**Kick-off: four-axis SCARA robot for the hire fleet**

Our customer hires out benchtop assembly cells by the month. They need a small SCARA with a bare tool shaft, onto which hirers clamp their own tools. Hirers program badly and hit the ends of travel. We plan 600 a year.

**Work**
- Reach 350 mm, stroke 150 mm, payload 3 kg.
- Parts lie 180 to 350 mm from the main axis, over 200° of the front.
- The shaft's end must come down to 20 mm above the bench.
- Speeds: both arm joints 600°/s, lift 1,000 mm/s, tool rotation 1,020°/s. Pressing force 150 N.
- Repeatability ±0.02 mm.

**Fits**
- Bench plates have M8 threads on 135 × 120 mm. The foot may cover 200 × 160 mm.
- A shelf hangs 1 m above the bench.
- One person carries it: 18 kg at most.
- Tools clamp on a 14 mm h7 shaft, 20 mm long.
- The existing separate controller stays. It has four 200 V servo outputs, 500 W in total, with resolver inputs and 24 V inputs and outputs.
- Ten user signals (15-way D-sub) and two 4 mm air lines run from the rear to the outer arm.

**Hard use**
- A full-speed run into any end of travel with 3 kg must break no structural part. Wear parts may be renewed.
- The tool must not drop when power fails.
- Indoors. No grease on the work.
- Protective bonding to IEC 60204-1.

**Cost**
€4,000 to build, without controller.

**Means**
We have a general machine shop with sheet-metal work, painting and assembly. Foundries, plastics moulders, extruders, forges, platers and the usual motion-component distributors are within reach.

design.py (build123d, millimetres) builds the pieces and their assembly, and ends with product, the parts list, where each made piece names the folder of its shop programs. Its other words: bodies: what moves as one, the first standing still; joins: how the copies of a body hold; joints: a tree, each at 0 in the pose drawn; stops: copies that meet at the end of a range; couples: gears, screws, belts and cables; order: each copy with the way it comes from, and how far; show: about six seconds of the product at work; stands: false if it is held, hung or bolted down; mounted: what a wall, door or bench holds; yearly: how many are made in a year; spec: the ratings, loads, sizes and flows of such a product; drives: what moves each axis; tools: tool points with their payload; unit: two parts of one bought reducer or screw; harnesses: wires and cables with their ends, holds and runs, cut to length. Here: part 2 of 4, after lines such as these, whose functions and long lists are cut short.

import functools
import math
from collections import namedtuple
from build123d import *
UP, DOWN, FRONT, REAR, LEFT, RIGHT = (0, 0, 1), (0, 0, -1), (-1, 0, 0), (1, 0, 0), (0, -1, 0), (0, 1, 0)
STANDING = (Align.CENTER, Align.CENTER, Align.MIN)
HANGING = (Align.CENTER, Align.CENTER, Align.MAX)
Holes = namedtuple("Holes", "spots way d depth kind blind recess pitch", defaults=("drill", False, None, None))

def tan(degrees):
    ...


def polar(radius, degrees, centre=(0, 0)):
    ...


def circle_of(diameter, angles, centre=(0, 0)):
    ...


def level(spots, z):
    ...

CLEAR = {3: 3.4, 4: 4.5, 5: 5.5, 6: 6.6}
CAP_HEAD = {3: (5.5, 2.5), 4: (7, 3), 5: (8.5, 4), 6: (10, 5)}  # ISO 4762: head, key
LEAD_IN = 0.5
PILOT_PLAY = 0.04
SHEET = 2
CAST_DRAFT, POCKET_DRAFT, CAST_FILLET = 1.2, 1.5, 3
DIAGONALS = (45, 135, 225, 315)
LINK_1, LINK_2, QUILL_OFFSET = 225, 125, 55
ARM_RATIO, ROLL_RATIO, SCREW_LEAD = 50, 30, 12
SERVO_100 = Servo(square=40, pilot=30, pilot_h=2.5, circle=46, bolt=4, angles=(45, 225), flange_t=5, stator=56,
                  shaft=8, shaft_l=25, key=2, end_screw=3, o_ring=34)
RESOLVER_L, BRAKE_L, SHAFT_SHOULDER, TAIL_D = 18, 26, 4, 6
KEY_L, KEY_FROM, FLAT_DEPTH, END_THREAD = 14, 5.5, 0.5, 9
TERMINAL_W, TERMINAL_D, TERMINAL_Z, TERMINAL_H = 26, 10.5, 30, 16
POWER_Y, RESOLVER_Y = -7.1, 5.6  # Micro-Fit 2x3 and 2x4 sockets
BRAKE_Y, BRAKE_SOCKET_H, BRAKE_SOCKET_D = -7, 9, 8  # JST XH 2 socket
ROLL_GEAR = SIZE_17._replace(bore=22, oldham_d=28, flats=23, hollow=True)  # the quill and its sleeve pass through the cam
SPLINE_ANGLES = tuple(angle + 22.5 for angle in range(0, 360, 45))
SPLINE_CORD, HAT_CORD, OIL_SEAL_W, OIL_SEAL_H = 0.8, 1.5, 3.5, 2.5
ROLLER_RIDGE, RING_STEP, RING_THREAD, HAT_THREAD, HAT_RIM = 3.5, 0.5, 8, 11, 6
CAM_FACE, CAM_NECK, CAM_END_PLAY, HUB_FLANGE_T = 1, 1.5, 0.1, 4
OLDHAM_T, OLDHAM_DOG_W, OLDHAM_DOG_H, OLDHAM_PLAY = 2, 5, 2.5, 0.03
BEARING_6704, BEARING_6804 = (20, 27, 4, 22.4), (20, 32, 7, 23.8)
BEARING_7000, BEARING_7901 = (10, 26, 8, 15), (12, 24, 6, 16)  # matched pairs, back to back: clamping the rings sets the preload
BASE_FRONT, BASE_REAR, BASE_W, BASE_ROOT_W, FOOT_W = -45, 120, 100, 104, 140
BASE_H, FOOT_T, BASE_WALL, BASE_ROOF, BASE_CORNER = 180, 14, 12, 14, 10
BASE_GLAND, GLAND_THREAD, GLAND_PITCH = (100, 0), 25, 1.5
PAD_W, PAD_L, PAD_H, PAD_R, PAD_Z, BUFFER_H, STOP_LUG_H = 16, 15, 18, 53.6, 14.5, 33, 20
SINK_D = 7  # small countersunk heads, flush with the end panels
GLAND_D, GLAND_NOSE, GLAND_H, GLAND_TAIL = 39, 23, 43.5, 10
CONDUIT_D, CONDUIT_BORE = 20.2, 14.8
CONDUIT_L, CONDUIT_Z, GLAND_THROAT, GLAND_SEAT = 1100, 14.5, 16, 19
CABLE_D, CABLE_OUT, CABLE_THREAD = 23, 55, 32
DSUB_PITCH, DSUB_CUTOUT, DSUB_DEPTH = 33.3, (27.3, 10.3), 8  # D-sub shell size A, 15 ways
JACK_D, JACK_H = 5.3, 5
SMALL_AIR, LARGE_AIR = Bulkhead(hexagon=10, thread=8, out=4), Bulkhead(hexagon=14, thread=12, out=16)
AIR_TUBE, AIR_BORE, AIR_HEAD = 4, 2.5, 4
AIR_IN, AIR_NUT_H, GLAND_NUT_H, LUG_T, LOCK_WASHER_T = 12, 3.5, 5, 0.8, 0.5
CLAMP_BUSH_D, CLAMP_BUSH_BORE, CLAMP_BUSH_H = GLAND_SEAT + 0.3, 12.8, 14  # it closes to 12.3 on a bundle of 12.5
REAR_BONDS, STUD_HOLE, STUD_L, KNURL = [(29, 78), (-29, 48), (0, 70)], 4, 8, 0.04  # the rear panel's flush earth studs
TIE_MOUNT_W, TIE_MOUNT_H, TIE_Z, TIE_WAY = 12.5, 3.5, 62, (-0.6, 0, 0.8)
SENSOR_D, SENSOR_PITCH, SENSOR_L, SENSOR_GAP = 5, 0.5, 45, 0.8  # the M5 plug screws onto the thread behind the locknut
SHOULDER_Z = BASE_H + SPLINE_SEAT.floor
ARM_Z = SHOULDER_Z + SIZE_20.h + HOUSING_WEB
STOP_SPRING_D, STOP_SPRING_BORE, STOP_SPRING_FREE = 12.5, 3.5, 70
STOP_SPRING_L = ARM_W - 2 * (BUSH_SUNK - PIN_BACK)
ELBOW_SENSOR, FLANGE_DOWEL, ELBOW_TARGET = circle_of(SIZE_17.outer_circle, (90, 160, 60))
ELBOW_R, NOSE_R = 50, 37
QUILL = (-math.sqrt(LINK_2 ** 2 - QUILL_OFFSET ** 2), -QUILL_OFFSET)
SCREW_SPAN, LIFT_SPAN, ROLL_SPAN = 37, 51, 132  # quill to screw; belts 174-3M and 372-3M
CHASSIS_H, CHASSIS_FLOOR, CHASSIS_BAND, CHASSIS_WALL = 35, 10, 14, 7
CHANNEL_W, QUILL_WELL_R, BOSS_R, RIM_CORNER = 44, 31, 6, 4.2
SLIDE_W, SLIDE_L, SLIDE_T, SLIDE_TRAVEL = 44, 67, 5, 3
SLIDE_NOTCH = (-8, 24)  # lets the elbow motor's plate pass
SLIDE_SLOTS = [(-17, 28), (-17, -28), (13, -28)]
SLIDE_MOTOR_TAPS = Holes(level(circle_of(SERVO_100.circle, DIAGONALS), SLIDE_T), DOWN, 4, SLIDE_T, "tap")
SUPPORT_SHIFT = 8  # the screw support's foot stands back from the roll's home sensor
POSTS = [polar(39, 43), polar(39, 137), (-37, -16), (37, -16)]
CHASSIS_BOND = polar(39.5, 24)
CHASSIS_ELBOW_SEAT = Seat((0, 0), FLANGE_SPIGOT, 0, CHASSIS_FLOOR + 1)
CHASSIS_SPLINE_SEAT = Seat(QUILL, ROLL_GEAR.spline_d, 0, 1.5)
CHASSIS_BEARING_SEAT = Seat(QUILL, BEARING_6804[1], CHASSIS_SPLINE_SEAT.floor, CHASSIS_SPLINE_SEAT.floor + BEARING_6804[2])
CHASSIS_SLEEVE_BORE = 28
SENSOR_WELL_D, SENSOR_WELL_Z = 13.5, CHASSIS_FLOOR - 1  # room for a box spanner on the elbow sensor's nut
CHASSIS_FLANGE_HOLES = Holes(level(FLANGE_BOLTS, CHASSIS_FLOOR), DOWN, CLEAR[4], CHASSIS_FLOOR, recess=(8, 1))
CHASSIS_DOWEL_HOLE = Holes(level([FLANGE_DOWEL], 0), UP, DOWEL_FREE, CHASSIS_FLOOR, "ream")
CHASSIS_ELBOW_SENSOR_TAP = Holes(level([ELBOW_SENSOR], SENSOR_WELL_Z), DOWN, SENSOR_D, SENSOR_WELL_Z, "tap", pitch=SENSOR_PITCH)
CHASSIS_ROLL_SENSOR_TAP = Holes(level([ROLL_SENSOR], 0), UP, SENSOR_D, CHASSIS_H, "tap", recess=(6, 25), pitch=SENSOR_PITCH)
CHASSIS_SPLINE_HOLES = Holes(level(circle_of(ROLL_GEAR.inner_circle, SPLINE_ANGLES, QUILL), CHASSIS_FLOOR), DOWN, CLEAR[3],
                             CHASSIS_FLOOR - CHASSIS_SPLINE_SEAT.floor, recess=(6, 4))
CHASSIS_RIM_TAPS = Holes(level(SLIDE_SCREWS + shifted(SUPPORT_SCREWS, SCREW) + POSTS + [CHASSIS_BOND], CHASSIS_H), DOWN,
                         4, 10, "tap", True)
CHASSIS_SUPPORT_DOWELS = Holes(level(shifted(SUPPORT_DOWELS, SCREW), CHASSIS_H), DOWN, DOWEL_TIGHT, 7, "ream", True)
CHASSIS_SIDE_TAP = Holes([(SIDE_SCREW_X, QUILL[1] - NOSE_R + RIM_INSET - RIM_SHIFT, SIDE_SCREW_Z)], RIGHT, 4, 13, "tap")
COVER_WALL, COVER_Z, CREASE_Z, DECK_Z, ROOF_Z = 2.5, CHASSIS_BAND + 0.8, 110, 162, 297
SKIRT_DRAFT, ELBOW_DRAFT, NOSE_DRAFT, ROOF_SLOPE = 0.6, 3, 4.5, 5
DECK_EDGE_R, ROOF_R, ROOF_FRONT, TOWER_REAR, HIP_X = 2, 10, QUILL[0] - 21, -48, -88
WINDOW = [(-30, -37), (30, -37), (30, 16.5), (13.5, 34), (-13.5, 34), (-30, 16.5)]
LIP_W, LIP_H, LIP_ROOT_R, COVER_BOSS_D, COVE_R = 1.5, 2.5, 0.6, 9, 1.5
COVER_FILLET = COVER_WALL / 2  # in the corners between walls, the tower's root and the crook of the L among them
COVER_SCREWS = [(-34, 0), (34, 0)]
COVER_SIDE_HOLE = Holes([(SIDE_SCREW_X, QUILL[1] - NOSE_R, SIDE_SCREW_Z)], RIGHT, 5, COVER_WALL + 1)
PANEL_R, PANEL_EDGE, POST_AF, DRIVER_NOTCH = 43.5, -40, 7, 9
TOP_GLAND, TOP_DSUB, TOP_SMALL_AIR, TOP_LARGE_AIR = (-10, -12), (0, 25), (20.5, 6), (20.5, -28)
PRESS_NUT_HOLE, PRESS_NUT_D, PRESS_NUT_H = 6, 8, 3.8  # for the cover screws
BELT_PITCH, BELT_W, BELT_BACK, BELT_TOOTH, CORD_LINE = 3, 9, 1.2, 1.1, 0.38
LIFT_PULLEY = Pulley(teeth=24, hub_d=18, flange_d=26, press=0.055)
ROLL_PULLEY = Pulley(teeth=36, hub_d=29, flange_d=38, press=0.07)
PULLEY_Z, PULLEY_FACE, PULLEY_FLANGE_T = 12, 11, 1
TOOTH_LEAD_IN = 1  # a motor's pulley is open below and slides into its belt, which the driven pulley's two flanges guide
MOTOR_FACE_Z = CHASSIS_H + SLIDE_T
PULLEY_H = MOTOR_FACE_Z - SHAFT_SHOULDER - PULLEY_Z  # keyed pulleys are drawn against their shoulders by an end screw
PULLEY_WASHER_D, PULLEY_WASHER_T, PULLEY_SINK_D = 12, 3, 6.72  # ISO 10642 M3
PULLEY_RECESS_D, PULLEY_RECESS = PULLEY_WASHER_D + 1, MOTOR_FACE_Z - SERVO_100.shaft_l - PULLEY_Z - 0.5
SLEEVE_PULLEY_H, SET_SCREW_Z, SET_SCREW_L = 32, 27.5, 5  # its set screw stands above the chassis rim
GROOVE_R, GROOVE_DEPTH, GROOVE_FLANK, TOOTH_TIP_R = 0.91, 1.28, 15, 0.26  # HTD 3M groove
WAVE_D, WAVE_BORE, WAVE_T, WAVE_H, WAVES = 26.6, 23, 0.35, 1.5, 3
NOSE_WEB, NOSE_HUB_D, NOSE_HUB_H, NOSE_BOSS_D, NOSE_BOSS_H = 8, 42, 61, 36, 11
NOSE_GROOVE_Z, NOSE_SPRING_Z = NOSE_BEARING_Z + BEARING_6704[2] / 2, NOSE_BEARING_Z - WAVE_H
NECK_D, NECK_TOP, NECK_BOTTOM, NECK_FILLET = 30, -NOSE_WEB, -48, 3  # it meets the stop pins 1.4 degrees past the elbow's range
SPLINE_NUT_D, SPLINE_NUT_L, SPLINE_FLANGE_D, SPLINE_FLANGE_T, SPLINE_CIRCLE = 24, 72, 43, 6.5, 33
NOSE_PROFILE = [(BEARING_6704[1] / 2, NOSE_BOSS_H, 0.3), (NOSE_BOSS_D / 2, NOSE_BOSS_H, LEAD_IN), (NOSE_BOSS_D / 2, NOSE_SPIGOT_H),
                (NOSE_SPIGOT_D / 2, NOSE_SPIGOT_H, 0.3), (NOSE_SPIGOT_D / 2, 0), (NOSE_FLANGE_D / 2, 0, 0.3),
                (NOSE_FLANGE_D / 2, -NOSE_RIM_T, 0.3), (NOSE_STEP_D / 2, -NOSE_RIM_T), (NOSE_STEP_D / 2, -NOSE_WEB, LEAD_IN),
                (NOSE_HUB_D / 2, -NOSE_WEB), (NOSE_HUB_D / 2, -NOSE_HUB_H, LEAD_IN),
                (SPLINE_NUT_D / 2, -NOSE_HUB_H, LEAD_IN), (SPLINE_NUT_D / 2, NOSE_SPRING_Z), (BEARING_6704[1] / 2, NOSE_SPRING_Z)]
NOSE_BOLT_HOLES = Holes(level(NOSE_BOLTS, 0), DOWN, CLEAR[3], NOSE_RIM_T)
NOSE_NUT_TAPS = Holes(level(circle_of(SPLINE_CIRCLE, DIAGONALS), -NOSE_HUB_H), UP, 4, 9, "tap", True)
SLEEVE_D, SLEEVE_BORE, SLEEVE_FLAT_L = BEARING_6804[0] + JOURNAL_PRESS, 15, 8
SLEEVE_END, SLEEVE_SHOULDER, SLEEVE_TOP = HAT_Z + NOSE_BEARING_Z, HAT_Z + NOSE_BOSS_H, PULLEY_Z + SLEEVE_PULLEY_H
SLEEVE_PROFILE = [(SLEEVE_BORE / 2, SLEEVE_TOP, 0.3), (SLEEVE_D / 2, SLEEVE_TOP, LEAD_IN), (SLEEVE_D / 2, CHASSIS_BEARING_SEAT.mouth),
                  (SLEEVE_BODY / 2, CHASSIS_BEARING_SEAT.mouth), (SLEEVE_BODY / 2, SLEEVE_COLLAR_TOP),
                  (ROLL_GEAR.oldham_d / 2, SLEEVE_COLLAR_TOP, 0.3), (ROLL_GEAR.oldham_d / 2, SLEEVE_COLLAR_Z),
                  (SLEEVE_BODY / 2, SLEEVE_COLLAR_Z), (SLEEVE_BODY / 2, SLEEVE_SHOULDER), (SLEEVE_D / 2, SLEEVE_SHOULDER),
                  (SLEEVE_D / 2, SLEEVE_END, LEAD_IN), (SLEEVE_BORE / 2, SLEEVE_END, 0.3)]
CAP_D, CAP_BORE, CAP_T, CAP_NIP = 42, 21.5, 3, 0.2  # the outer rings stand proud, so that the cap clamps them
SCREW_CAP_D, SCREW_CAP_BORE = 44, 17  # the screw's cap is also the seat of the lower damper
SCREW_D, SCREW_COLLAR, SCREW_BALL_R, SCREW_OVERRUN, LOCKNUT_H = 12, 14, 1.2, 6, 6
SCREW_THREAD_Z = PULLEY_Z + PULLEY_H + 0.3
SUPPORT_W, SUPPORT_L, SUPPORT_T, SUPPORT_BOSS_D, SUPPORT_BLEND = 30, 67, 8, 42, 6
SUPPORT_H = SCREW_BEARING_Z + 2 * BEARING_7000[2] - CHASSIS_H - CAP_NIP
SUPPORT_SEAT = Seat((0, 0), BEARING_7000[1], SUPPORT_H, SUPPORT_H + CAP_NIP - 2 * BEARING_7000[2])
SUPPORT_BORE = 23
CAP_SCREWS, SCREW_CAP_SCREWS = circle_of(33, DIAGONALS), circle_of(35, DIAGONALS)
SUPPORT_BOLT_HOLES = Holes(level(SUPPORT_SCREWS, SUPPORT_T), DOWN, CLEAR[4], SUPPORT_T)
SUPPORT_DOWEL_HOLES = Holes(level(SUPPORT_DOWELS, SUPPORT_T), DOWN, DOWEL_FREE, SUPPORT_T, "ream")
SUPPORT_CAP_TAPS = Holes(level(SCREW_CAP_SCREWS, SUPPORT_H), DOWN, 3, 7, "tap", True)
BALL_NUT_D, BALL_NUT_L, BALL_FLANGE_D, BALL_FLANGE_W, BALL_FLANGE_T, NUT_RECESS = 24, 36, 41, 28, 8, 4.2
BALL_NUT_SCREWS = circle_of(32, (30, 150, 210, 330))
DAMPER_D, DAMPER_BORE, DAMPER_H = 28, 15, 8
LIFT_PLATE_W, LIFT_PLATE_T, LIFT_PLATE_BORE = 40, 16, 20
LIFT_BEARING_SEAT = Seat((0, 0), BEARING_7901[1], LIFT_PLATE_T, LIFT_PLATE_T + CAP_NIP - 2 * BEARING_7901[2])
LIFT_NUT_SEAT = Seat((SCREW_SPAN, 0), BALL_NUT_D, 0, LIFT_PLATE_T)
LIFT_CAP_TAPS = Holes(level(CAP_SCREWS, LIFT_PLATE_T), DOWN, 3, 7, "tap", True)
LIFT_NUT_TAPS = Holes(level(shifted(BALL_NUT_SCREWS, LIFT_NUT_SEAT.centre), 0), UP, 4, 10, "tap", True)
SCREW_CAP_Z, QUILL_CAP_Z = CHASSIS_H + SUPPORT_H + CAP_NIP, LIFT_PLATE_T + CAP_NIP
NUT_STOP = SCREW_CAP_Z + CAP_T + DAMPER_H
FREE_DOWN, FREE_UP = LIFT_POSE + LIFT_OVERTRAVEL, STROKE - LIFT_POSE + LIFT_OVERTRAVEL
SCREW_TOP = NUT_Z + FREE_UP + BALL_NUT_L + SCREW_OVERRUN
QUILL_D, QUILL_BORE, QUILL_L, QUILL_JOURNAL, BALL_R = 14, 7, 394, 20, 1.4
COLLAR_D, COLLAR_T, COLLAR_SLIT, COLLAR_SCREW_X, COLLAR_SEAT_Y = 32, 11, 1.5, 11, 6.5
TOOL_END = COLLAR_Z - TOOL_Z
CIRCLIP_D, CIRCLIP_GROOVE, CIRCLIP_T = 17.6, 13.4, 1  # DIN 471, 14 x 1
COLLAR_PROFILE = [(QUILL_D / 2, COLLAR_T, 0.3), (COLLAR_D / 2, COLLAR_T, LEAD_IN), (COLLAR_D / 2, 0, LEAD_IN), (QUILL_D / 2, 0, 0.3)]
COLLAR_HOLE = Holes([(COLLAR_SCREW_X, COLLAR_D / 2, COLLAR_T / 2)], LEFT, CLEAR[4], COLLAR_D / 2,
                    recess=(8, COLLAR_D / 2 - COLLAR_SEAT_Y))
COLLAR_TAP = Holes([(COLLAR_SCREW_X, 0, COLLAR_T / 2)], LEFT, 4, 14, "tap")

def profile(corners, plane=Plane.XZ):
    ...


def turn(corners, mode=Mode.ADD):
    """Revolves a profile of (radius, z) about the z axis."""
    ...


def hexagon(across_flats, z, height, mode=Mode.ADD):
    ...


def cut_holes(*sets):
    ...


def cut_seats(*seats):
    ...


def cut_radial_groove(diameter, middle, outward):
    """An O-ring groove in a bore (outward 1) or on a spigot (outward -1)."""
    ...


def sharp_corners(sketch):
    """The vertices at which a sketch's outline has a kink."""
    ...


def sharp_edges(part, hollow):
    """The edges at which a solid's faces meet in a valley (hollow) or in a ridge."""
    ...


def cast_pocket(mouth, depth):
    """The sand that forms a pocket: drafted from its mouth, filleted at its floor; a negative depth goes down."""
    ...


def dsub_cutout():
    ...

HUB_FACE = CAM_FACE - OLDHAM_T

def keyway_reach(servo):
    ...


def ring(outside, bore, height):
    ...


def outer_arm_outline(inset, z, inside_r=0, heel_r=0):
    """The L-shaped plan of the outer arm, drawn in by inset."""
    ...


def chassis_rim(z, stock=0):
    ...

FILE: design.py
def chassis_mouth(stock):
    """The opening of the chassis: a well at the elbow, a well at the quill, and the belt channel that joins them."""
    well_r = ELBOW_R - CHASSIS_WALL
    ledge_top, channel_top = POSTS[2][1] + BOSS_R, QUILL[1] + CHANNEL_W / 2
    with BuildSketch(Plane.XY.offset(CHASSIS_H + stock)) as sketch:
        Circle(well_r)
        with Locations(QUILL):
            Circle(QUILL_WELL_R)
            Rectangle(well_r - QUILL[0], CHANNEL_W, align=(Align.MIN, Align.CENTER))
        for side in (-1, 1):
            inner = side * (POSTS[3][0] - 5)
            ledge = [(side * ELBOW_R, ledge_top), (inner, ledge_top), (inner - side * 9, channel_top), (side * ELBOW_R, channel_top)]
            Polygon(*ledge[::side], align=None, mode=Mode.SUBTRACT)
        for spot in (*POSTS[:2], CHASSIS_BOND):
            SlotCenterPoint(Vector(spot) * 1.2, spot, 2 * BOSS_R, mode=Mode.SUBTRACT)
        SlotCenterPoint((Vector(POSTS[0]) + Vector(CHASSIS_BOND)) / 2, CHASSIS_BOND, 2 * BOSS_R, mode=Mode.SUBTRACT)
        offset(amount=-3.8)
        offset(amount=3.8 + 3)
        offset(amount=-3 + stock * tan(POCKET_DRAFT))
    return sketch.sketch


def chassis_casting(stock=0):
    """The chassis as cast, parted at its underside."""
    with BuildPart() as casting:
        step = CHASSIS_BAND + stock
        band = outer_arm_outline(-step * tan(CAST_DRAFT), -stock, CAST_FILLET)
        extrude(band, step + stock, taper=CAST_DRAFT)
        extrude(chassis_rim(step, stock), CHASSIS_H - CHASSIS_BAND, taper=CAST_DRAFT if stock else 0)
        add(cast_pocket(chassis_mouth(stock), CHASSIS_FLOOR - CHASSIS_H - stock), mode=Mode.SUBTRACT)
    return casting.part


def make_chassis():
    with BuildPart() as chassis:
        add(chassis_casting())
        with Locations(QUILL):
            Hole(CHASSIS_SLEEVE_BORE / 2)
        with Locations((*ELBOW_SENSOR, SENSOR_WELL_Z)):
            Cylinder(SENSOR_WELL_D / 2, CHASSIS_H, align=STANDING, mode=Mode.SUBTRACT)
        cut_seats(CHASSIS_ELBOW_SEAT, CHASSIS_SPLINE_SEAT, CHASSIS_BEARING_SEAT)
        cut_holes(CHASSIS_FLANGE_HOLES, CHASSIS_DOWEL_HOLE, CHASSIS_ELBOW_SENSOR_TAP, CHASSIS_ROLL_SENSOR_TAP,
                  CHASSIS_SPLINE_HOLES, CHASSIS_RIM_TAPS, CHASSIS_SUPPORT_DOWELS, CHASSIS_SIDE_TAP)
    return chassis.part


def cover_flank(half, draft, bottom, top):
    """Three points up a side wall of the cover: its hem, its crease and its top."""
    at_crease = half - (CREASE_Z - COVER_Z) * tan(SKIRT_DRAFT)
    return [(half + (COVER_Z - bottom) * tan(SKIRT_DRAFT), bottom), (at_crease, CREASE_Z),
            (at_crease - (top - CREASE_Z) * tan(draft), top)]


def roof_height(x):
    return ROOF_Z + (x - QUILL[0]) * tan(ROOF_SLOPE)


@functools.cache
def cover_body(inset=0, bottom=COVER_Z):
    """The cover's outside as one solid; with inset, the room under it."""
    deck, sky, rear, front = DECK_Z - inset, ROOF_Z + 2 * ROOF_R, TOWER_REAR - inset, ROOF_FRONT + inset
    elbow_flank = cover_flank(ELBOW_R - inset, ELBOW_DRAFT, bottom, deck)
    nose_flank = cover_flank(NOSE_R - inset, NOSE_DRAFT, bottom, roof_height(HIP_X) - inset / 2)
    nose_flank.append((nose_flank[-1][0] - ROOF_R, nose_flank[-1][1] + ROOF_R))
    rear_top = rear - (ROOF_Z - DECK_Z) * tan(SKIRT_DRAFT)
    with BuildSketch(Plane.XZ) as elbow_section:
        Polygon((0, bottom), *elbow_flank, (0, deck), align=None)
        if not inset:
            fillet(elbow_section.vertices().sort_by_distance(elbow_flank[-1])[0], DECK_EDGE_R)
    with BuildSketch(Plane.XZ) as side_view:
        roof = [(rear_top, roof_height(rear_top) - inset), (front, roof_height(front) - inset)]
        brow = roof[1][1] - 2 * ROOF_R
        Polygon(*elbow_flank, (rear, deck), *roof, (front - 4, brow), (front - NOSE_R, brow), (front - NOSE_R, bottom), align=None)
        fillet(side_view.vertices().sort_by(Axis.Y)[-2:], ROOF_R - inset)
        if not inset:
            fillet(side_view.vertices().sort_by_distance(elbow_flank[-1])[0], DECK_EDGE_R)
    across_quill = Plane((*QUILL, 0), x_dir=RIGHT, z_dir=REAR)
    with BuildPart() as body:
        revolve(profile([(0, bottom), *nose_flank, (0, sky)], across_quill), Axis((*QUILL, 0), UP), 180)
        extrude(profile(nose_flank + [(-y, z) for y, z in reversed(nose_flank)], across_quill), ELBOW_R - QUILL[0] + 1, dir=REAR)
        extrude(side_view.sketch, 2 * QUILL_OFFSET, dir=LEFT, mode=Mode.INTERSECT)
        revolve(elbow_section.sketch, Axis.Z, 180)
        extrude(elbow_section.sketch, QUILL_OFFSET, dir=LEFT)
        extrude(elbow_section.sketch.rotate(Axis.Z, 180), QUILL_OFFSET, dir=LEFT)
    return body.part


@functools.cache
def cover_skin():
    """The cover's outside, blended at the tower's root and in the crook of the L."""
    with BuildPart() as skin:
        add(cover_body())
        fillet(sharp_edges(skin.solid(), hollow=True).sort_by(Axis.Y)[0], COVER_FILLET)
        fillet(sharp_edges(skin.solid(), hollow=True), COVER_FILLET)
    return skin.part


def cover_cove(bottom):
    """Fills the square corner from the hem past the crease to the deck."""
    deck = DECK_Z - COVER_WALL
    rear, side = cover_flank(ELBOW_R - COVER_WALL, ELBOW_DRAFT, bottom, deck), cover_flank(NOSE_R - COVER_WALL, NOSE_DRAFT, bottom, deck)
    with BuildPart() as cove:
        for (x, z), (half, _) in zip(rear, side):
            with BuildSketch(Plane((x - COVE_R, QUILL[1] - half + COVE_R, z))):
                Rectangle(2 * COVE_R, 2 * COVE_R, align=(Align.MIN, Align.MAX))
                Circle(COVE_R, mode=Mode.SUBTRACT)
        loft(ruled=True)
    return cove.part


@functools.cache
def cover_room(bottom=COVER_Z - 1):
    """The room under the cover, less the lip round the window and the two screw pads."""
    with BuildPart() as room:
        add(cover_body(COVER_WALL, bottom))
        fillet(sharp_edges(room.solid(), hollow=True), COVER_WALL)
        add(cover_cove(bottom), mode=Mode.SUBTRACT)
        fillet(sharp_edges(room.solid(), hollow=False).filter_by(lambda edge: edge.center().Z > CREASE_Z), COVER_FILLET)
        with BuildSketch(Plane.XY.offset(bottom)):  # relief for the rounded inside corner of the chassis rim
            corner = Vector(COVER_WALL - ELBOW_R, QUILL[1] + NOSE_R - COVER_WALL)
            Polygon(corner + (-3.8, -1), corner + (1, -1), corner + (1, 3.8), align=None)
        extrude(amount=CHASSIS_H + 1 - bottom, taper=SKIRT_DRAFT)
        with BuildSketch(Plane.XY.offset(DECK_Z - COVER_WALL)):
            Polygon(*WINDOW, align=None)
            offset(amount=LIP_W)
            with Locations(*COVER_SCREWS):
                Circle(COVER_BOSS_D / 2)
        extrude(amount=-LIP_H, mode=Mode.SUBTRACT)
        ceiling = room.faces().filter_by(Plane.XY).sort_by(Axis.Z)[-1]
        fillet(ceiling.inner_wires()[0].edges(), LIP_ROOT_R)
    return room.part


def cover_window():
    with BuildPart() as window:
        with BuildSketch(Plane((0, 0, DECK_Z), x_dir=FRONT, z_dir=DOWN)):
            Polygon(*WINDOW, align=None)
            with Locations(*COVER_SCREWS):
                Circle(CLEAR[4] / 2)
        extrude(amount=COVER_WALL + LIP_H, taper=1)
    return window.part


def make_cover():
    with BuildPart() as cover:
        add(cover_skin())
        add(cover_room(), mode=Mode.SUBTRACT)
        add(cover_window(), mode=Mode.SUBTRACT)
        cut_holes(COVER_SIDE_HOLE)
    return cover.part


def make_user_panel():
    with BuildPart() as panel:
        with BuildSketch() as sketch:
            with BuildLine():
                ThreePointArc((PANEL_R, 0), (0, PANEL_R), (-PANEL_R, 0))
                Polyline((-PANEL_R, 0), (-PANEL_R, PANEL_EDGE), (PANEL_R, PANEL_EDGE), (PANEL_R, 0))
            make_face()
            fillet(sketch.vertices().group_by(Axis.Y)[0], 4)
            for spot, thread in ((TOP_GLAND, GLAND_THREAD), (TOP_SMALL_AIR, SMALL_AIR.thread), (TOP_LARGE_AIR, LARGE_AIR.thread)):
                with Locations(spot):
                    Circle(thread / 2 + 0.2, mode=Mode.SUBTRACT)
            with Locations(TOP_DSUB):
                add(dsub_cutout(), mode=Mode.SUBTRACT)
            with Locations(*POSTS):
                Circle(CLEAR[4] / 2, mode=Mode.SUBTRACT)
            with Locations(*COVER_SCREWS):
                Circle(PRESS_NUT_HOLE / 2, mode=Mode.SUBTRACT)
            SlotCenterPoint(Vector(CHASSIS_BOND) * 1.2, CHASSIS_BOND, DRIVER_NOTCH, mode=Mode.SUBTRACT)  # over the earth screw
        extrude(amount=SHEET)
    return panel.part


def make_motor_slide():
    """A slotted plate under the lift or the roll motor; sliding it tensions the belt."""
    with BuildPart() as plate:
        with BuildSketch():
            with Locations((SERVO_100.square / 2, 0)):
                RectangleRounded(SLIDE_W, SLIDE_L, 3, align=(Align.MAX, Align.CENTER))
            with Locations(SLIDE_NOTCH):
                RectangleRounded(SLIDE_W, SLIDE_L, 3, align=(Align.MIN, Align.MIN), mode=Mode.SUBTRACT)
            Circle(SERVO_100.pilot / 2 + 0.15, mode=Mode.SUBTRACT)
            with Locations(*SLIDE_SLOTS):
                SlotCenterToCenter(SLIDE_TRAVEL, CLEAR[4], mode=Mode.SUBTRACT)
        extrude(amount=SLIDE_T)
        cut_holes(SLIDE_MOTOR_TAPS)
    return plate.part


# ================================================================ Belt stages
def tip_radius(pulley):
    return pulley.teeth * BELT_PITCH / math.tau - CORD_LINE


@functools.cache
def pulley_section(pulley):
    """The section of the toothed bar that a pulley is turned from."""
    tip_r = tip_radius(pulley)
    with BuildSketch() as groove:
        root = polar(GROOVE_R, 90 + GROOVE_FLANK)
        mouth = polar(GROOVE_DEPTH, GROOVE_FLANK, root)
        with BuildLine():
            ThreePointArc(root, (-GROOVE_R, 0), (root[0], -root[1]))
            Polyline((root[0], -root[1]), (mouth[0], -mouth[1]), mouth, root)
        make_face()
    with BuildSketch() as section:
        Circle(tip_r)
        with PolarLocations(tip_r - GROOVE_DEPTH + GROOVE_R, pulley.teeth):
            add(groove.sketch, mode=Mode.SUBTRACT)
        fillet([corner for corner in section.vertices() if Vector(corner).length > tip_r - 0.01], TOOTH_TIP_R)
    return section.sketch


def pulley_profile(pulley, bore, height, foot, open_end=False):
    """As turned; foot is the profile from the lower face to the bore. An open end has a lead-in in place of the lower flange's seat."""
    over_tips = 0.1
    hub_r, tip_r, face_top = (pulley.hub_d + pulley.press) / 2, tip_radius(pulley) + over_tips, PULLEY_FLANGE_T + PULLEY_FACE
    end = [(tip_r, 0, TOOTH_LEAD_IN + over_tips)] if open_end else [(tip_r, PULLEY_FLANGE_T), (hub_r, PULLEY_FLANGE_T), (hub_r, 0)]
    return [(bore / 2, height, 0.3), (hub_r, height, LEAD_IN), (hub_r, face_top), (tip_r, face_top), *end, *foot]

def keyed_pulley_profile(pulley, open_end):
    """With a recess below for the end washer."""
    recess_r, bore = PULLEY_RECESS_D / 2, SERVO_100.shaft
    return pulley_profile(pulley, bore, PULLEY_H, [(recess_r, 0), (recess_r, PULLEY_RECESS), (bore / 2, PULLEY_RECESS)], open_end)


SLEEVE_PULLEY_BORE = round(SLEEVE_D + 0.02, 2)
SLEEVE_PULLEY_TAP = Holes([(ROLL_PULLEY.hub_d / 2, 0, SET_SCREW_Z)], FRONT, 4, (ROLL_PULLEY.hub_d - SLEEVE_PULLEY_BORE) / 2 + 1, "tap")


def sleeve_pulley_profile():
    """With a collar below that bears on the upper bearing's inner ring."""
    bore_r, bottom = SLEEVE_PULLEY_BORE / 2, CHASSIS_BEARING_SEAT.floor - PULLEY_Z
    return pulley_profile(ROLL_PULLEY, SLEEVE_PULLEY_BORE, SLEEVE_PULLEY_H, [(bore_r + 1.6, 0), (bore_r + 1.6, bottom), (bore_r, bottom, 0.3)])


def keyed_pulley(pulley, open_end=False):
    with BuildPart() as part:
        extrude(pulley_section(pulley), PULLEY_H + 1, both=True)
        turn(keyed_pulley_profile(pulley, open_end), Mode.INTERSECT)
        Box(keyway_reach(SERVO_100), SERVO_100.key, PULLEY_H, align=(Align.MIN, Align.CENTER, Align.MIN), mode=Mode.SUBTRACT)
    return part.part


def make_lift_pulley():
    return keyed_pulley(LIFT_PULLEY)


def make_lift_motor_pulley():
    return keyed_pulley(LIFT_PULLEY, open_end=True)


def make_roll_pulley():
    return keyed_pulley(ROLL_PULLEY, open_end=True)


def make_sleeve_pulley():
    with BuildPart() as part:
        extrude(pulley_section(ROLL_PULLEY), SLEEVE_PULLEY_H + 1, both=True)
        turn(sleeve_pulley_profile(), Mode.INTERSECT)
        cut_holes(SLEEVE_PULLEY_TAP)
    return part.part


def make_pulley_washer():
    with BuildPart() as washer:
        Cylinder(PULLEY_WASHER_D / 2, PULLEY_WASHER_T, align=STANDING)
        with Locations((0, 0, PULLEY_WASHER_T)):
            CounterSinkHole(CLEAR[3] / 2, PULLEY_SINK_D / 2, counter_sink_angle=90)
    return washer.part


def make_lift_pulley_flange():
    return ring(LIFT_PULLEY.flange_d, LIFT_PULLEY.hub_d, PULLEY_FLANGE_T)


def make_roll_pulley_flange():
    return ring(ROLL_PULLEY.flange_d, ROLL_PULLEY.hub_d, PULLEY_FLANGE_T)


# ================================================================ Roll and lift
def make_nose_flange():
    """The roll output: centred in the flexspline's flange, it carries the sleeve's lower bearing; its neck houses the spline nut."""
    with BuildPart() as flange:
        turn(NOSE_PROFILE)
        with BuildSketch(Plane.XZ):
            with Locations((NECK_D / 2, NECK_BOTTOM)):
                RectangleRounded(NOSE_HUB_D / 2, NECK_TOP - NECK_BOTTOM, NECK_FILLET, align=(Align.MIN, Align.MIN))
        revolve(axis=Axis.Z, mode=Mode.SUBTRACT)
        cut_radial_groove(BEARING_6704[1], NOSE_GROOVE_Z, 1)
        cut_holes(NOSE_BOLT_HOLES, NOSE_NUT_TAPS)
    return flange.part


def shaft_flat(diameter, start, length):
    with Locations((diameter / 2 - FLAT_DEPTH, 0, start)):
        Box(2 * FLAT_DEPTH, diameter, length, align=(Align.MIN, Align.CENTER, Align.MIN), mode=Mode.SUBTRACT)


def make_roll_sleeve():
    """The hollow input shaft round the quill, with a flat for the pulley and two on its collar for the Oldham ring."""
    with BuildPart() as sleeve:
        turn(SLEEVE_PROFILE)
        shaft_flat(SLEEVE_D, SLEEVE_TOP - SLEEVE_FLAT_L, SLEEVE_FLAT_L)
        Box(ROLL_GEAR.d, ROLL_GEAR.flats, 2 * SLEEVE_TOP, mode=Mode.INTERSECT)
    return sleeve.part


def support_outline():
    with BuildSketch() as sketch:
        with Locations((SUPPORT_SHIFT, 0)):
            RectangleRounded(SUPPORT_W, SUPPORT_L, 3)
        Circle(SUPPORT_BOSS_D / 2)
        fillet(sharp_corners(sketch.sketch_local), SUPPORT_BLEND)
    return sketch.sketch


def make_screw_support():
    """Bridges the belt channel and holds the ball screw's fixed bearing pair."""
    with BuildPart() as support:
        extrude(support_outline(), SUPPORT_T)
        Cylinder(SUPPORT_BOSS_D / 2, SUPPORT_H, align=STANDING)
        Hole(SUPPORT_BORE / 2)
        cut_seats(SUPPORT_SEAT)
        cut_holes(SUPPORT_BOLT_HOLES, SUPPORT_DOWEL_HOLES, SUPPORT_CAP_TAPS)
    return support.part


def lift_plate_outline():
    with BuildSketch() as sketch:
        with Locations((SCREW_SPAN / 2, 0)):
            SlotCenterToCenter(SCREW_SPAN, LIFT_PLATE_W)
    return sketch.sketch


def make_lift_plate():
    """Rides on the ball nut and carries the quill's top bearings."""
    with BuildPart() as plate:
        extrude(lift_plate_outline(), LIFT_PLATE_T)
        Hole(LIFT_PLATE_BORE / 2)
        cut_seats(LIFT_BEARING_SEAT, LIFT_NUT_SEAT)
        cut_holes(LIFT_CAP_TAPS, LIFT_NUT_TAPS)
    return plate.part


def clamping_cap(diameter, bore, screws):
    with BuildPart() as cap:
        Cylinder(diameter / 2, CAP_T, align=STANDING)
        Hole(bore / 2)
        with Locations(*screws):
            Hole(CLEAR[3] / 2)
    return cap.part


def make_bearing_cap():
    """Clamps the quill's bearings; its bore passes their locknut."""
    return clamping_cap(CAP_D, CAP_BORE, CAP_SCREWS)


def make_screw_bearing_cap():
    """Clamps the ball screw's bearings and backs the lower damper."""
    return clamping_cap(SCREW_CAP_D, SCREW_CAP_BORE, SCREW_CAP_SCREWS)


def make_stop_collar():
    with BuildPart() as collar:
        turn(COLLAR_PROFILE)
        Box(COLLAR_D, COLLAR_SLIT, COLLAR_T, align=(Align.MIN, Align.CENTER, Align.MIN), mode=Mode.SUBTRACT)
        cut_holes(COLLAR_HOLE, COLLAR_TAP)
    return collar.part


# ================================================================ Bought: AC servos (face at z = 0, shaft along +z)
def servo_section(servo, z):
    with BuildSketch(Plane.XY.offset(z)) as sketch:
        Rectangle(servo.square, servo.square)
        relief_r = CAP_HEAD[servo.bolt][0] / 2 + 0.7
        relief = servo.square - servo.circle / math.sqrt(2) + 2 * relief_r
        with GridLocations(servo.square, servo.square, 2, 2):
            RectangleRounded(relief, relief, relief_r, mode=Mode.SUBTRACT)
    return sketch.sketch


def socket_pocket(x, y, z, size):
    with Locations((x, y, z)):
        Box(*size, align=STANDING, mode=Mode.SUBTRACT)


@functools.cache
def make_motor(servo):
    """Flange, stator housing and terminal box."""
    with BuildPart() as motor:
        with BuildSketch() as flange:
            Rectangle(servo.square, servo.square)
            chamfer(flange.vertices(), 2)
            with Locations(*circle_of(servo.circle, servo.angles)):
                Circle(CLEAR[servo.bolt] / 2, mode=Mode.SUBTRACT)
        extrude(amount=-servo.flange_t)
        extrude(servo_section(servo, -servo.flange_t), servo.flange_t - servo.stator)
        turn([(0, 0), ((servo.pilot - PILOT_PLAY) / 2, 0), ((servo.pilot - PILOT_PLAY) / 2, servo.pilot_h, LEAD_IN), (0, servo.pilot_h)])
        journal, gap, tail = servo.shaft / 2 + 1.53, servo.square / 4 + 0.5, TAIL_D / 2 + 0.03
        turn([(0, servo.pilot_h), (journal, servo.pilot_h), (journal, -10), (gap, -10), (gap, 8 - servo.stator),
              (tail, 8 - servo.stator), (tail, -servo.stator), (0, -servo.stator)], Mode.SUBTRACT)
        middle = (servo.square + TERMINAL_D) / 2
        with Locations((middle, 0, -TERMINAL_Z)):
            Box(TERMINAL_D, TERMINAL_W, TERMINAL_H, align=STANDING)
        socket_pocket(middle, POWER_Y, -TERMINAL_Z, (7.3, 10.3, 6.2))
        socket_pocket(middle, RESOLVER_Y, -TERMINAL_Z, (7.3, 13.3, 6.2))
    return motor.part


@functools.cache
def make_resolver(servo):
    with BuildPart() as resolver:
        extrude(servo_section(servo, 0), -RESOLVER_L)
        chamfer(resolver.edges().group_by(Axis.Z)[0], 1)
        Cylinder(8.5, RESOLVER_L - 3, align=HANGING, mode=Mode.SUBTRACT)
    return resolver.part


def make_brake():
    """Spring-applied holding brake behind the lift motor's stator."""
    with BuildPart() as brake:
        extrude(servo_section(SERVO_100, 0), -BRAKE_L)
        Hole(TAIL_D / 2 + 0.5)
        with Locations((0, 0, -5)):
            Cylinder(14.5, 3.4, mode=Mode.SUBTRACT)
        middle = (SERVO_100.square + BRAKE_SOCKET_D) / 2
        with Locations((middle, BRAKE_Y, 0)):
            Box(BRAKE_SOCKET_D, 10, BRAKE_SOCKET_H, align=HANGING)
        socket_pocket(middle, BRAKE_Y, -BRAKE_SOCKET_H, (6.1, 7.7, 5.2))
    return brake.part


def key_body(servo):
    with BuildPart() as key:
        with BuildSketch(Plane.YZ.offset(servo.shaft / 2 - 0.6 * servo.key)):
            with Locations((0, KEY_FROM + KEY_L / 2)):
                SlotOverall(KEY_L, servo.key, rotation=90)
        extrude(amount=servo.key)
    return key.part


@functools.cache
def make_key(servo):
    return key_body(servo)


def make_rotor(servo, braked=False):
    """Shaft, magnet drum and resolver rotor; with the friction disc where there is a brake."""
    back = -servo.stator - BRAKE_L * braked
    journal, drum, tail = servo.shaft / 2 + 1.5, servo.square / 4, TAIL_D / 2
    with BuildPart() as rotor:
        turn([(0, servo.shaft_l), (servo.shaft / 2 - 0.005, servo.shaft_l, LEAD_IN), (servo.shaft / 2 - 0.005, SHAFT_SHOULDER),
              (journal, SHAFT_SHOULDER), (journal, -10.1), (drum, -10.1), (drum, 8.1 - servo.stator), (tail, 8.1 - servo.stator),
              (tail, back - 3), (8, back - 3), (8, back - 12), (0, back - 12)])
        if braked:
            with Locations((0, 0, -servo.stator - 5)):
                Cylinder(14, 3)
        add(key_body(servo), mode=Mode.SUBTRACT)
        with Locations((0, 0, servo.shaft_l)):
            Cylinder(servo.end_screw / 2, END_THREAD, align=HANGING, mode=Mode.SUBTRACT)
    return rotor.part


# ================================================================ Bought: hat-type strain-wave units (circular spline's face at z = 0)
def spline_o_ring(reducer):
    return reducer.tooth_d + 2, SPLINE_CORD


def hat_o_ring(reducer):
    return reducer.outer_circle - 9, HAT_CORD


def o_ring_groove(bore, cord, face, inward):
    middle, floor = (bore + cord) / 2, face + inward * 0.8 * cord
    turn([(middle - 0.7 * cord, face), (middle + 0.7 * cord, face), (middle + 0.7 * cord, floor), (middle - 0.7 * cord, floor)],
         Mode.SUBTRACT)


def outer_holes(reducer):
    return circle_of(reducer.outer_circle, range(0, 360, 360 // reducer.outer_holes))


def outer_threads(reducer):
    """Place and ends of each tapped hole in the outer ring; in the hollow unit only the first, for the home target, runs through."""
    top = reducer.h - reducer.flange_t
    return [(spot, top, top - HAT_THREAD if reducer.hollow and k else reducer.spline_h + RING_STEP) for k, spot in enumerate(outer_holes(reducer))]


def race_height(reducer):
    return (reducer.spline_h + OIL_SEAL_H + reducer.h - reducer.flange_t) / 2


def make_circular_spline(reducer):
    outside, inside = (reducer.spline_d - PILOT_PLAY) / 2, reducer.tooth_d / 2 + 0.1
    with BuildPart() as spline:
        turn([(inside, 0), (outside, 0, 0.3), (outside, reducer.spline_h), (inside, reducer.spline_h)])
        o_ring_groove(*spline_o_ring(reducer), 0, 1)
        with Locations(*circle_of(reducer.inner_circle, SPLINE_ANGLES)):
            Hole(CLEAR[3] / 2)
    return spline.part


def make_cross_roller_inner(reducer):
    """The inner ring, with the crossed rollers as one ridge."""
    outside, inside, top, race = reducer.spline_d / 2, reducer.tooth_d / 2 + 1, reducer.h - reducer.flange_t - 1, race_height(reducer)
    with BuildPart() as inner:
        turn([(inside, reducer.spline_h), (outside, reducer.spline_h), (outside, race - ROLLER_RIDGE), (outside + ROLLER_RIDGE, race, 0.4),
              (outside, race + ROLLER_RIDGE), (outside, top), (inside, top)])
        with Locations(*level(circle_of(reducer.inner_circle, SPLINE_ANGLES), reducer.spline_h)):
            Cylinder(1.5, RING_THREAD, align=STANDING, mode=Mode.SUBTRACT)
    return inner.part


def make_cross_roller_outer(reducer):
    outside, inside, race = (reducer.d - PILOT_PLAY) / 2, reducer.spline_d / 2 + 0.55, race_height(reducer)
    bottom, top, groove = reducer.spline_h + RING_STEP, reducer.h - reducer.flange_t, ROLLER_RIDGE - 0.5
    seal = reducer.spline_d / 2 + OIL_SEAL_W
    with BuildPart() as outer:
        turn([(seal, bottom), (outside, bottom, 0.3), (outside, top), (inside + 2, top), (inside, top - 0.8), (inside, race + groove),
              (inside + groove, race), (inside, race - groove), (inside, bottom + OIL_SEAL_H), (seal, bottom + OIL_SEAL_H)])
        for spot, mouth, end in outer_threads(reducer):
            with Locations((*spot, mouth)):
                Cylinder(1.5, mouth - end, align=HANGING, mode=Mode.SUBTRACT)
    return outer.part


def make_oil_seal(reducer):
    lip, bottom = reducer.spline_d / 2, reducer.spline_h + RING_STEP
    back, top = lip + OIL_SEAL_W, bottom + OIL_SEAL_H
    with BuildPart() as seal:
        turn([(lip + 0.8, bottom), (back, bottom), (back, top), (back - 0.9, top), (back - 0.9, bottom + 0.9), (lip + 1.3, bottom + 0.9),
              (lip + 0.6, top - 0.3), (lip, top - 0.6)])
    return seal.part


def make_flexspline(reducer):
    """A thin tube, its diaphragm and the flange; the teeth are left out."""
    tube, outside, under = reducer.tooth_d / 2, (reducer.d - PILOT_PLAY) / 2, reducer.h - reducer.flange_t
    rim = reducer.outer_circle / 2 - HAT_RIM
    with BuildPart() as flexspline:
        turn([(tube - 0.5, 0.5), (tube, 0.5), (tube, under), (outside, under), (outside, reducer.h, 0.3), (rim, reducer.h),
              (rim, under + 0.5), (tube - 0.5, under + 0.5)])
        o_ring_groove(*hat_o_ring(reducer), reducer.h, -1)
        with Locations(*outer_holes(reducer)):
            Hole(CLEAR[3] / 2)
    return flexspline.part


def make_wave_generator(reducer):
    """The cam and its thin ball bearing, drawn round."""
    bore, cam, race, top = reducer.bore / 2, reducer.cam_d / 2, reducer.tooth_d / 2 - 0.54, reducer.spline_h
    ball = (race - cam - 1) / 2
    with BuildPart() as generator:
        turn([(bore, CAM_FACE), (cam, CAM_FACE), (cam, top), (bore, top, 0.3)])
        turn([(race - 1, CAM_FACE), (race, CAM_FACE), (race, top - 0.3), (race - 1, top - 0.3)])
        with Locations((0, 0, top / 2 + 0.35)):
            with PolarLocations(cam + ball, 15, start_angle=12):
                Sphere(ball + 0.2, rotation=(0, 0, 90))
        slot_h = OLDHAM_DOG_H + 0.2
        with Locations((0, 0, top - slot_h if reducer.hollow else CAM_FACE)):
            Box(OLDHAM_DOG_W + OLDHAM_PLAY, reducer.oldham_d + 1, slot_h, align=STANDING, mode=Mode.SUBTRACT)
        if reducer.hollow:  # driven from the hat's side; its neck runs up to the upper sleeve bearing's inner ring
            turn([(bore, CAM_END_PLAY), (bore + CAM_NECK, CAM_END_PLAY), (bore + CAM_NECK, CAM_FACE), (bore, CAM_FACE)])
    return generator.part


def make_oldham_ring(reducer):
    """Its jaws slide along x on the hub's flats, its dogs along y in the cam's slots."""
    with BuildPart() as oldham:
        with Locations((0, 0, HUB_FACE - OLDHAM_DOG_H)):
            Cylinder(reducer.oldham_d / 2, OLDHAM_T + 2 * OLDHAM_DOG_H, align=STANDING)
            Box(reducer.d, reducer.flats + OLDHAM_PLAY, OLDHAM_DOG_H, align=STANDING, mode=Mode.SUBTRACT)
        with Locations(*[(side * (reducer.d + OLDHAM_DOG_W) / 2, 0, CAM_FACE) for side in (-1, 1)]):
            Box(reducer.d, reducer.d, OLDHAM_DOG_H, align=STANDING, mode=Mode.SUBTRACT)
        Hole(reducer.bore / 2)
    return oldham.part


def make_o_ring(bore, cord):
    with BuildPart() as o_ring:
        Torus((bore + cord) / 2, cord / 2)
    return o_ring.part


# ================================================================ Bought: ball screw, ball spline, bearings, belts
def make_ball_screw():
    """Heights as in the outer arm; one right-handed ball track; its end is keyed and tapped like a motor's."""
    end, journal, collar, body = SERVO_100.shaft / 2 - 0.005, BEARING_7000[0] / 2, SCREW_COLLAR / 2, SCREW_D / 2
    tip, tap, keyseat = MOTOR_FACE_Z - SERVO_100.shaft_l, SERVO_100.end_screw / 2, key_body(SERVO_100)
    one_turn = Helix(SCREW_LEAD, SCREW_LEAD, body + 0.2).edge()
    path = Wire([Pos(0, 0, k * SCREW_LEAD) * one_turn for k in range((FREE_DOWN + FREE_UP + BALL_NUT_L) // SCREW_LEAD)])
    track = sweep(Plane(one_turn @ 0, z_dir=one_turn % 0) * Circle(SCREW_BALL_R), path, is_frenet=True)
    with BuildPart() as screw:
        turn([(tap, tip), (end, tip, LEAD_IN), (end, SCREW_THREAD_Z), (journal, SCREW_THREAD_Z, 0.6), (journal, SCREW_CAP_Z),
              (collar, SCREW_CAP_Z), (collar, NUT_STOP - DAMPER_H), (body, NUT_STOP - DAMPER_H), (body, SCREW_TOP, LEAD_IN), (0, SCREW_TOP),
              (0, tip + END_THREAD), (tap, tip + END_THREAD)])
        with Locations((0, 0, MOTOR_FACE_Z)):
            add(keyseat, rotation=(180, 0, 0), mode=Mode.SUBTRACT)
        with Locations((0, 0, NUT_STOP + SCREW_LEAD / 4)):
            add(track, rotation=(0, 0, 45), mode=Mode.SUBTRACT)
    return screw.part


def make_ball_nut():
    bore, body = SCREW_D / 2 + 0.02, (BALL_NUT_D - PILOT_PLAY) / 2
    with BuildPart() as nut:
        turn([(bore, 0), (BALL_FLANGE_D / 2, 0, LEAD_IN), (BALL_FLANGE_D / 2, BALL_FLANGE_T), (body, BALL_FLANGE_T),
              (body, BALL_NUT_L, LEAD_IN), (bore, BALL_NUT_L)])
        Box(BALL_FLANGE_D + 1, BALL_FLANGE_W, BALL_NUT_L, align=STANDING, mode=Mode.INTERSECT)
        with Locations(*BALL_NUT_SCREWS):
            Hole(CLEAR[4] / 2)
            Cylinder(3.7, NUT_RECESS, align=STANDING, mode=Mode.SUBTRACT)
    return nut.part


def make_quill():
    shoulder, journal = QUILL_L - QUILL_JOURNAL, BEARING_7901[0] / 2
    with BuildPart() as quill:
        turn([(QUILL_BORE / 2, 0), (QUILL_D / 2 - 0.005, 0, LEAD_IN), (QUILL_D / 2 - 0.005, shoulder), (journal, shoulder),
              (journal, QUILL_L, 0.6), (QUILL_BORE / 2, QUILL_L)])
        with Locations((0, QUILL_D / 2, TOOL_END), (0, -QUILL_D / 2, TOOL_END)):
            Cylinder(BALL_R, shoulder - TOOL_END, align=STANDING, mode=Mode.SUBTRACT)
        groove = TOOL_END - CIRCLIP_T
        turn([(CIRCLIP_GROOVE / 2, groove), (QUILL_D, groove), (QUILL_D, TOOL_END + 0.1), (CIRCLIP_GROOVE / 2, TOOL_END + 0.1)], Mode.SUBTRACT)
        shaft_flat(QUILL_D, 8, 10)
    return quill.part


def make_spline_nut():
    """z = 0 is the flange's upper face; the ball rows are drawn as two ridges."""
    bore, body, top, bottom = QUILL_D / 2 + 0.02, (SPLINE_NUT_D - PILOT_PLAY) / 2, SPLINE_NUT_L - SPLINE_FLANGE_T, -SPLINE_FLANGE_T
    with BuildPart() as nut:
        turn([(bore, top), (body, top, LEAD_IN), (body, 0), (SPLINE_FLANGE_D / 2, 0), (SPLINE_FLANGE_D / 2, bottom, LEAD_IN), (bore, bottom)])
        with Locations((0, QUILL_D / 2, bottom), (0, -QUILL_D / 2, bottom)):
            Cylinder(BALL_R - 0.02, SPLINE_NUT_L, align=STANDING)
        with Locations(*level(circle_of(SPLINE_CIRCLE, DIAGONALS), -SPLINE_FLANGE_T)):
            Hole(CLEAR[4] / 2)
            Cylinder(3.8, NUT_RECESS, align=STANDING, mode=Mode.SUBTRACT)
    return nut.part


def raceway(radius, width):
    """The track in which a bearing's balls run on its inner ring, drawn as a vee."""
    return [(radius, 0.7 * width), (radius - 0.1 * width, width / 2), (radius, 0.3 * width)]


@functools.cache
def make_bearing_inner(bearing):
    bore, outside, width, inner = bearing
    with BuildPart() as part:
        turn([(bore / 2, width), (inner / 2, width), *raceway(inner / 2, width), (inner / 2, 0), (bore / 2, 0)])
    return part.part


@functools.cache
def make_bearing_outer(bearing):
    """Balls, cage and seals are drawn as part of the outer ring."""
    bore, outside, width, inner = bearing
    with BuildPart() as outer:
        land = outside / 2 - (inner - bore) / 2
        turn([(inner / 2 + 0.02, 0.3), (land, 0.3), (land, 0), (outside / 2, 0), (outside / 2, width), (land, width), (land, width - 0.3),
              (inner / 2 + 0.02, width - 0.3), *raceway(inner / 2 + 0.02, width)])
    return outer.part


def make_bearing_locknut(thread):
    with BuildPart() as nut:
        Cylinder(thread / 2 + 1.8, 2.3, align=STANDING)
        hexagon(thread + 5, 2.3, LOCKNUT_H - 2.3)
        Hole(thread / 2)
    return nut.part


def make_belt(pulley, span):
    """Teeth are drawn on the two free spans only."""
    radius = tip_radius(pulley)
    free = span - 2 * math.sqrt(2 * radius * BELT_TOOTH) - 2
    with BuildPart() as belt:
        with BuildSketch():
            with Locations((span / 2, 0)):
                SlotCenterToCenter(span, 2 * (radius + BELT_BACK))
                SlotCenterToCenter(span, 2 * radius, mode=Mode.SUBTRACT)
                with GridLocations(BELT_PITCH, 2 * radius, int(free / BELT_PITCH), 2):
                    SlotOverall(2 * BELT_TOOTH, 1.7, rotation=90)
        extrude(amount=BELT_W)
    return belt.part


def make_damper():
    return ring(DAMPER_D, DAMPER_BORE, DAMPER_H)


def make_circlip():
    """Backs the stop collar; its lugs are left out."""
    with BuildPart() as clip:
        add(ring(CIRCLIP_D, CIRCLIP_GROOVE, CIRCLIP_T))
        Box(CIRCLIP_D, 2, CIRCLIP_T, align=(Align.MIN, Align.CENTER, Align.MIN), mode=Mode.SUBTRACT)
    return clip.part


def make_wave_spring():
    """Drawn 0.2 into the bearing that it presses on."""
    rise = (WAVE_H + 0.2 - WAVE_T) / 2
    rims = [Edge.make_spline([Vector(*polar(d / 2, angle), rise * (1 - math.cos(math.radians(WAVES * angle)))) for angle in range(0, 360, 9)],
                             periodic=True) for d in (WAVE_BORE, WAVE_D)]
    with BuildPart() as spring:
        add(Solid.extrude(Face.make_surface_from_curves(*rims), (0, 0, WAVE_T)))
    return spring.part


@functools.cache
def make_stop_pad():
    with BuildPart() as pad:
        Box(PAD_W, PAD_L, PAD_H, align=STANDING)
    return pad.part


def make_stop_spring():
    """Drawn as fitted, 0.2 into each pin that it presses on."""
    with BuildPart() as spring:
        Cylinder(STOP_SPRING_D / 2, STOP_SPRING_L + 0.4)
        Hole(STOP_SPRING_BORE / 2)
    return spring.part


# ================================================================ Bought: sensors and panel fittings
@functools.cache
def make_home_sensor():
    """Sensing face at z = 0, M5 plug at the other end."""
    with BuildPart() as sensor:
        turn([(0, 0), (SENSOR_D / 2, 0, 0.4), (SENSOR_D / 2, SENSOR_L), (1.7, SENSOR_L), (1.7, SENSOR_L - 4), (0, SENSOR_L - 4)])
    return sensor.part


@functools.cache
def make_conduit_gland():
    """Panel face at z = 0; its nose grips the conduit and the bush in its tail grips the wires, so neither turns in the other."""
    body, bore, seat, throat, step = GLAND_D / 2, CONDUIT_D / 2, GLAND_SEAT / 2, GLAND_THROAT / 2, CLAMP_BUSH_H - GLAND_TAIL
    with BuildPart() as gland:
        turn([(seat, -GLAND_TAIL, 1), (GLAND_THREAD / 2, -GLAND_TAIL, 0.8), (GLAND_THREAD / 2, 0), (body, 0), (body, 11), (body - 2, 11),
              (body - 2, CONDUIT_Z), (body, CONDUIT_Z), (body, GLAND_H - 7.5), (GLAND_NOSE / 2, GLAND_H), (bore, GLAND_H),
              (bore, CONDUIT_Z), (throat, CONDUIT_Z), (throat, step), (seat, step)])
    return gland.part


@functools.cache
def make_clamp_bush():
    """Grips the wires in a conduit gland, so that no pull or twist reaches the plugs."""
    return ring(CLAMP_BUSH_D, CLAMP_BUSH_BORE, CLAMP_BUSH_H)


def make_cable_gland():
    """The rear outlet, which grips the robot cable."""
    bore = CABLE_D / 2
    with BuildPart() as gland:
        turn([(bore, -GLAND_TAIL, 2), (CABLE_THREAD / 2, -GLAND_TAIL, 0.8), (CABLE_THREAD / 2, 0), (21, 0), (21, 5.5), (20, 5.5), (20, 11),
              (17.7, 11), (17.7, 14.5), (22.5, 14.5), (22.5, 19), (20, 19), (20, GLAND_H - 7.5), (12.5, GLAND_H), (bore, GLAND_H)])
    return gland.part


@functools.cache
def make_thin_nut(thread, across_flats, height):
    with BuildPart() as nut:
        hexagon(across_flats, 0, height)
        flat, bevel = across_flats / 2 - 0.05, 0.1 * across_flats
        turn([(thread / 2, 0), (flat, 0), (flat + bevel, 0.4 * bevel), (flat + bevel, height - 0.4 * bevel), (flat, height),
              (thread / 2, height)], Mode.INTERSECT)
    return nut.part


@functools.cache
def make_air_bulkhead(air):
    """Panel face at z = 0; the tube is pushed in behind the panel."""
    cap = 0.44 * air.hexagon
    with BuildPart() as bulkhead:
        add(make_thin_nut(AIR_TUBE, air.hexagon, AIR_HEAD))
        turn([(AIR_BORE / 2, -AIR_IN), (air.thread / 2, -AIR_IN, 0.6), (air.thread / 2, 0), (AIR_BORE / 2, 0)])
        if air.out > AIR_HEAD:
            neck = cap - 1.6
            turn([(AIR_TUBE / 2, AIR_HEAD), (cap, AIR_HEAD), (cap, 7, 0.4), (neck, 7), (neck, 8.5), (cap, 8.5), (cap, 9.5), (neck, 9.5),
                  (neck, 11), (cap - 0.8, 11), (cap - 0.8, 12), (neck, 12), (neck, 13.5), (cap, 13.5), (cap, air.out), (AIR_TUBE / 2, air.out)])
    return bulkhead.part


def dsub_pin(number):
    """Where a contact of a two-row, 15-way D-sub lies."""
    return ((number - 4.5) * 2.74, 1.42) if number <= 8 else ((number - 12) * 2.74, -1.42)


@functools.cache
def make_dsub():
    """The flange's face is z = 0, behind the panel."""
    with BuildPart() as dsub:
        with BuildSketch():
            RectangleRounded(39.2, 12.5, 1)
        extrude(amount=-1)
        for height in (6.5, -DSUB_DEPTH):
            with BuildSketch() as shell:
                Trapezoid(25.4, 8, 80, rotation=180)
                fillet(shell.vertices(), 2.3)
            extrude(amount=height)
        with GridLocations(DSUB_PITCH, 0, 2, 1):
            Cylinder(2.6, 4, align=HANGING)
            Hole(1.5)
        with Locations(*level([dsub_pin(number) for number in range(1, 16)], 2)):
            Cylinder(0.55, 5, align=STANDING, mode=Mode.SUBTRACT)
    return dsub.part


# ================================================================ Bought: fasteners
def shank(size, length):
    turn([(0, 0), (size / 2, 0), (size / 2, -length, 0.12 * size), (0, -length)])


def cross_recess(top, span):
    for plane in (Plane.XZ, Plane.YZ):
        wing = profile([(-span / 2, top), (-0.5, top - span / 2), (0.5, top - span / 2), (span / 2, top)], plane)
        extrude(wing, 0.45, both=True, mode=Mode.SUBTRACT)


@functools.cache
def make_cap_screw(size, length):
    head, key = CAP_HEAD[size]
    with BuildPart() as screw:
        shank(size, length)
        turn([(0, 0), (head / 2, 0), (head / 2, size, 0.1 * size), (0, size)])
        hexagon(key, 0.45 * size, size, Mode.SUBTRACT)
    return screw.part


@functools.cache
def make_low_head_screw(length):
    with BuildPart() as screw:
        shank(4, length)
        turn([(0, 0), (3.5, 0), (3.5, 1.3, 0.2), (0, 1.3)])
        hexagon(2, -0.7, 2, Mode.SUBTRACT)
    return screw.part


def make_cover_screw():
    with BuildPart() as screw:
        shank(4, 10)
        Cylinder(4, 3.1, align=STANDING)
        fillet(screw.edges().sort_by(Axis.Z)[-1], 1.7)
        cross_recess(3.1, 4.4)
    return screw.part


@functools.cache
def make_panel_screw():
    with BuildPart() as screw:
        shank(4, 10)
        Cone(2, SINK_D / 2, SINK_D / 2 - 2, align=HANGING)
        cross_recess(0, 4)
    return screw.part


@functools.cache
def make_pulley_screw():
    with BuildPart() as screw:
        shank(3, 10)
        Cone(1.5, PULLEY_SINK_D / 2, PULLEY_SINK_D / 2 - 1.5, align=HANGING)
        hexagon(2, -1.3, 2, Mode.SUBTRACT)
    return screw.part


def make_earth_stud():
    with BuildPart() as stud:
        shank(4, 8)
        turn([(0, 0), (4, 0), (4, 5.2, 0.3), (0, 5.2)])
        cross_recess(5.2, 4.4)
    return stud.part

def make_press_nut():
    """z = 0 is the panel's underside; the serrated collar is drawn round."""
    collar = (PRESS_NUT_HOLE + KNURL) / 2
    with BuildPart() as nut:
        turn([(2, SHEET - 0.1), (collar, SHEET - 0.1, 0.2), (collar, 0), (PRESS_NUT_D / 2, 0), (PRESS_NUT_D / 2, -PRESS_NUT_H, 0.4), (2, -PRESS_NUT_H)])
    return nut.part


@functools.cache
def make_flush_stud():
    """z = 0 is the panel's inner face; the ribbed head that sinks into the sheet is drawn as a neck."""
    with BuildPart() as stud:
        shank(4, STUD_L - SHEET)
        Cylinder((STUD_HOLE + KNURL) / 2, SHEET, align=STANDING)
    return stud.part


@functools.cache
def make_tie_mount():
    with BuildPart() as mount:
        Box(TIE_MOUNT_W, TIE_MOUNT_W, 1, align=STANDING)
        Box(8, 3, TIE_MOUNT_H, align=STANDING)
        with Locations((0, 0, 1)):
            Box(5, 3, TIE_MOUNT_H - 1.8, align=STANDING, mode=Mode.SUBTRACT)
    return mount.part


@functools.cache
def make_lock_washer():
    with BuildPart() as washer:
        with BuildSketch():
            Circle(4)
            Circle(2.15, mode=Mode.SUBTRACT)
            with PolarLocations(4, 10):
                Rectangle(1.8, 0.8, mode=Mode.SUBTRACT)
        extrude(amount=LOCK_WASHER_T)
    return washer.part


@functools.cache
def make_set_screw(length):
    with BuildPart() as screw:
        shank(4, length)
        hexagon(2, -2, 2, Mode.SUBTRACT)
    return screw.part


@functools.cache
def make_standoff(size, across_flats, height, stud):
    """A panel post: male below, female above."""
    with BuildPart() as standoff:
        shank(size, stud)
        hexagon(across_flats, 0, height)
        with Locations((0, 0, height)):
            Cylinder(size / 2, min(height - 1, END_THREAD), align=HANGING, mode=Mode.SUBTRACT)
    return standoff.part


@functools.cache
def make_jack_screw():
    """A D-sub's round, slotted screw lock."""
    with BuildPart() as screw:
        shank(3, 6)
        turn([(0, 0), (JACK_D / 2, 0), (JACK_D / 2, JACK_H, 0.2), (1.5, JACK_H), (1.5, 1), (0, 1)])
        with Locations((0, 0, JACK_H)):
            Box(0.8, JACK_D, 0.8, align=HANGING, mode=Mode.SUBTRACT)
    return screw.part


@functools.cache
def make_dowel(length, d=4):
    with BuildPart() as dowel:
        turn([(0, 0), (d / 2, 0, d / 10), (d / 2, length, d / 10), (0, length)])
    return dowel.part


# ================================================================ Places
FLIP = Rot(180, 0, 0)
AT_FRONT = Plane((BASE_FRONT, 0, 0), x_dir=LEFT, z_dir=FRONT).location
AT_REAR = Plane((BASE_REAR, 0, 0), x_dir=RIGHT, z_dir=REAR).location
AT_PLATE, AT_SHOULDER, AT_ARM = Pos(0, 0, BASE_H), Pos(0, 0, SHOULDER_Z), Pos(0, 0, ARM_Z)
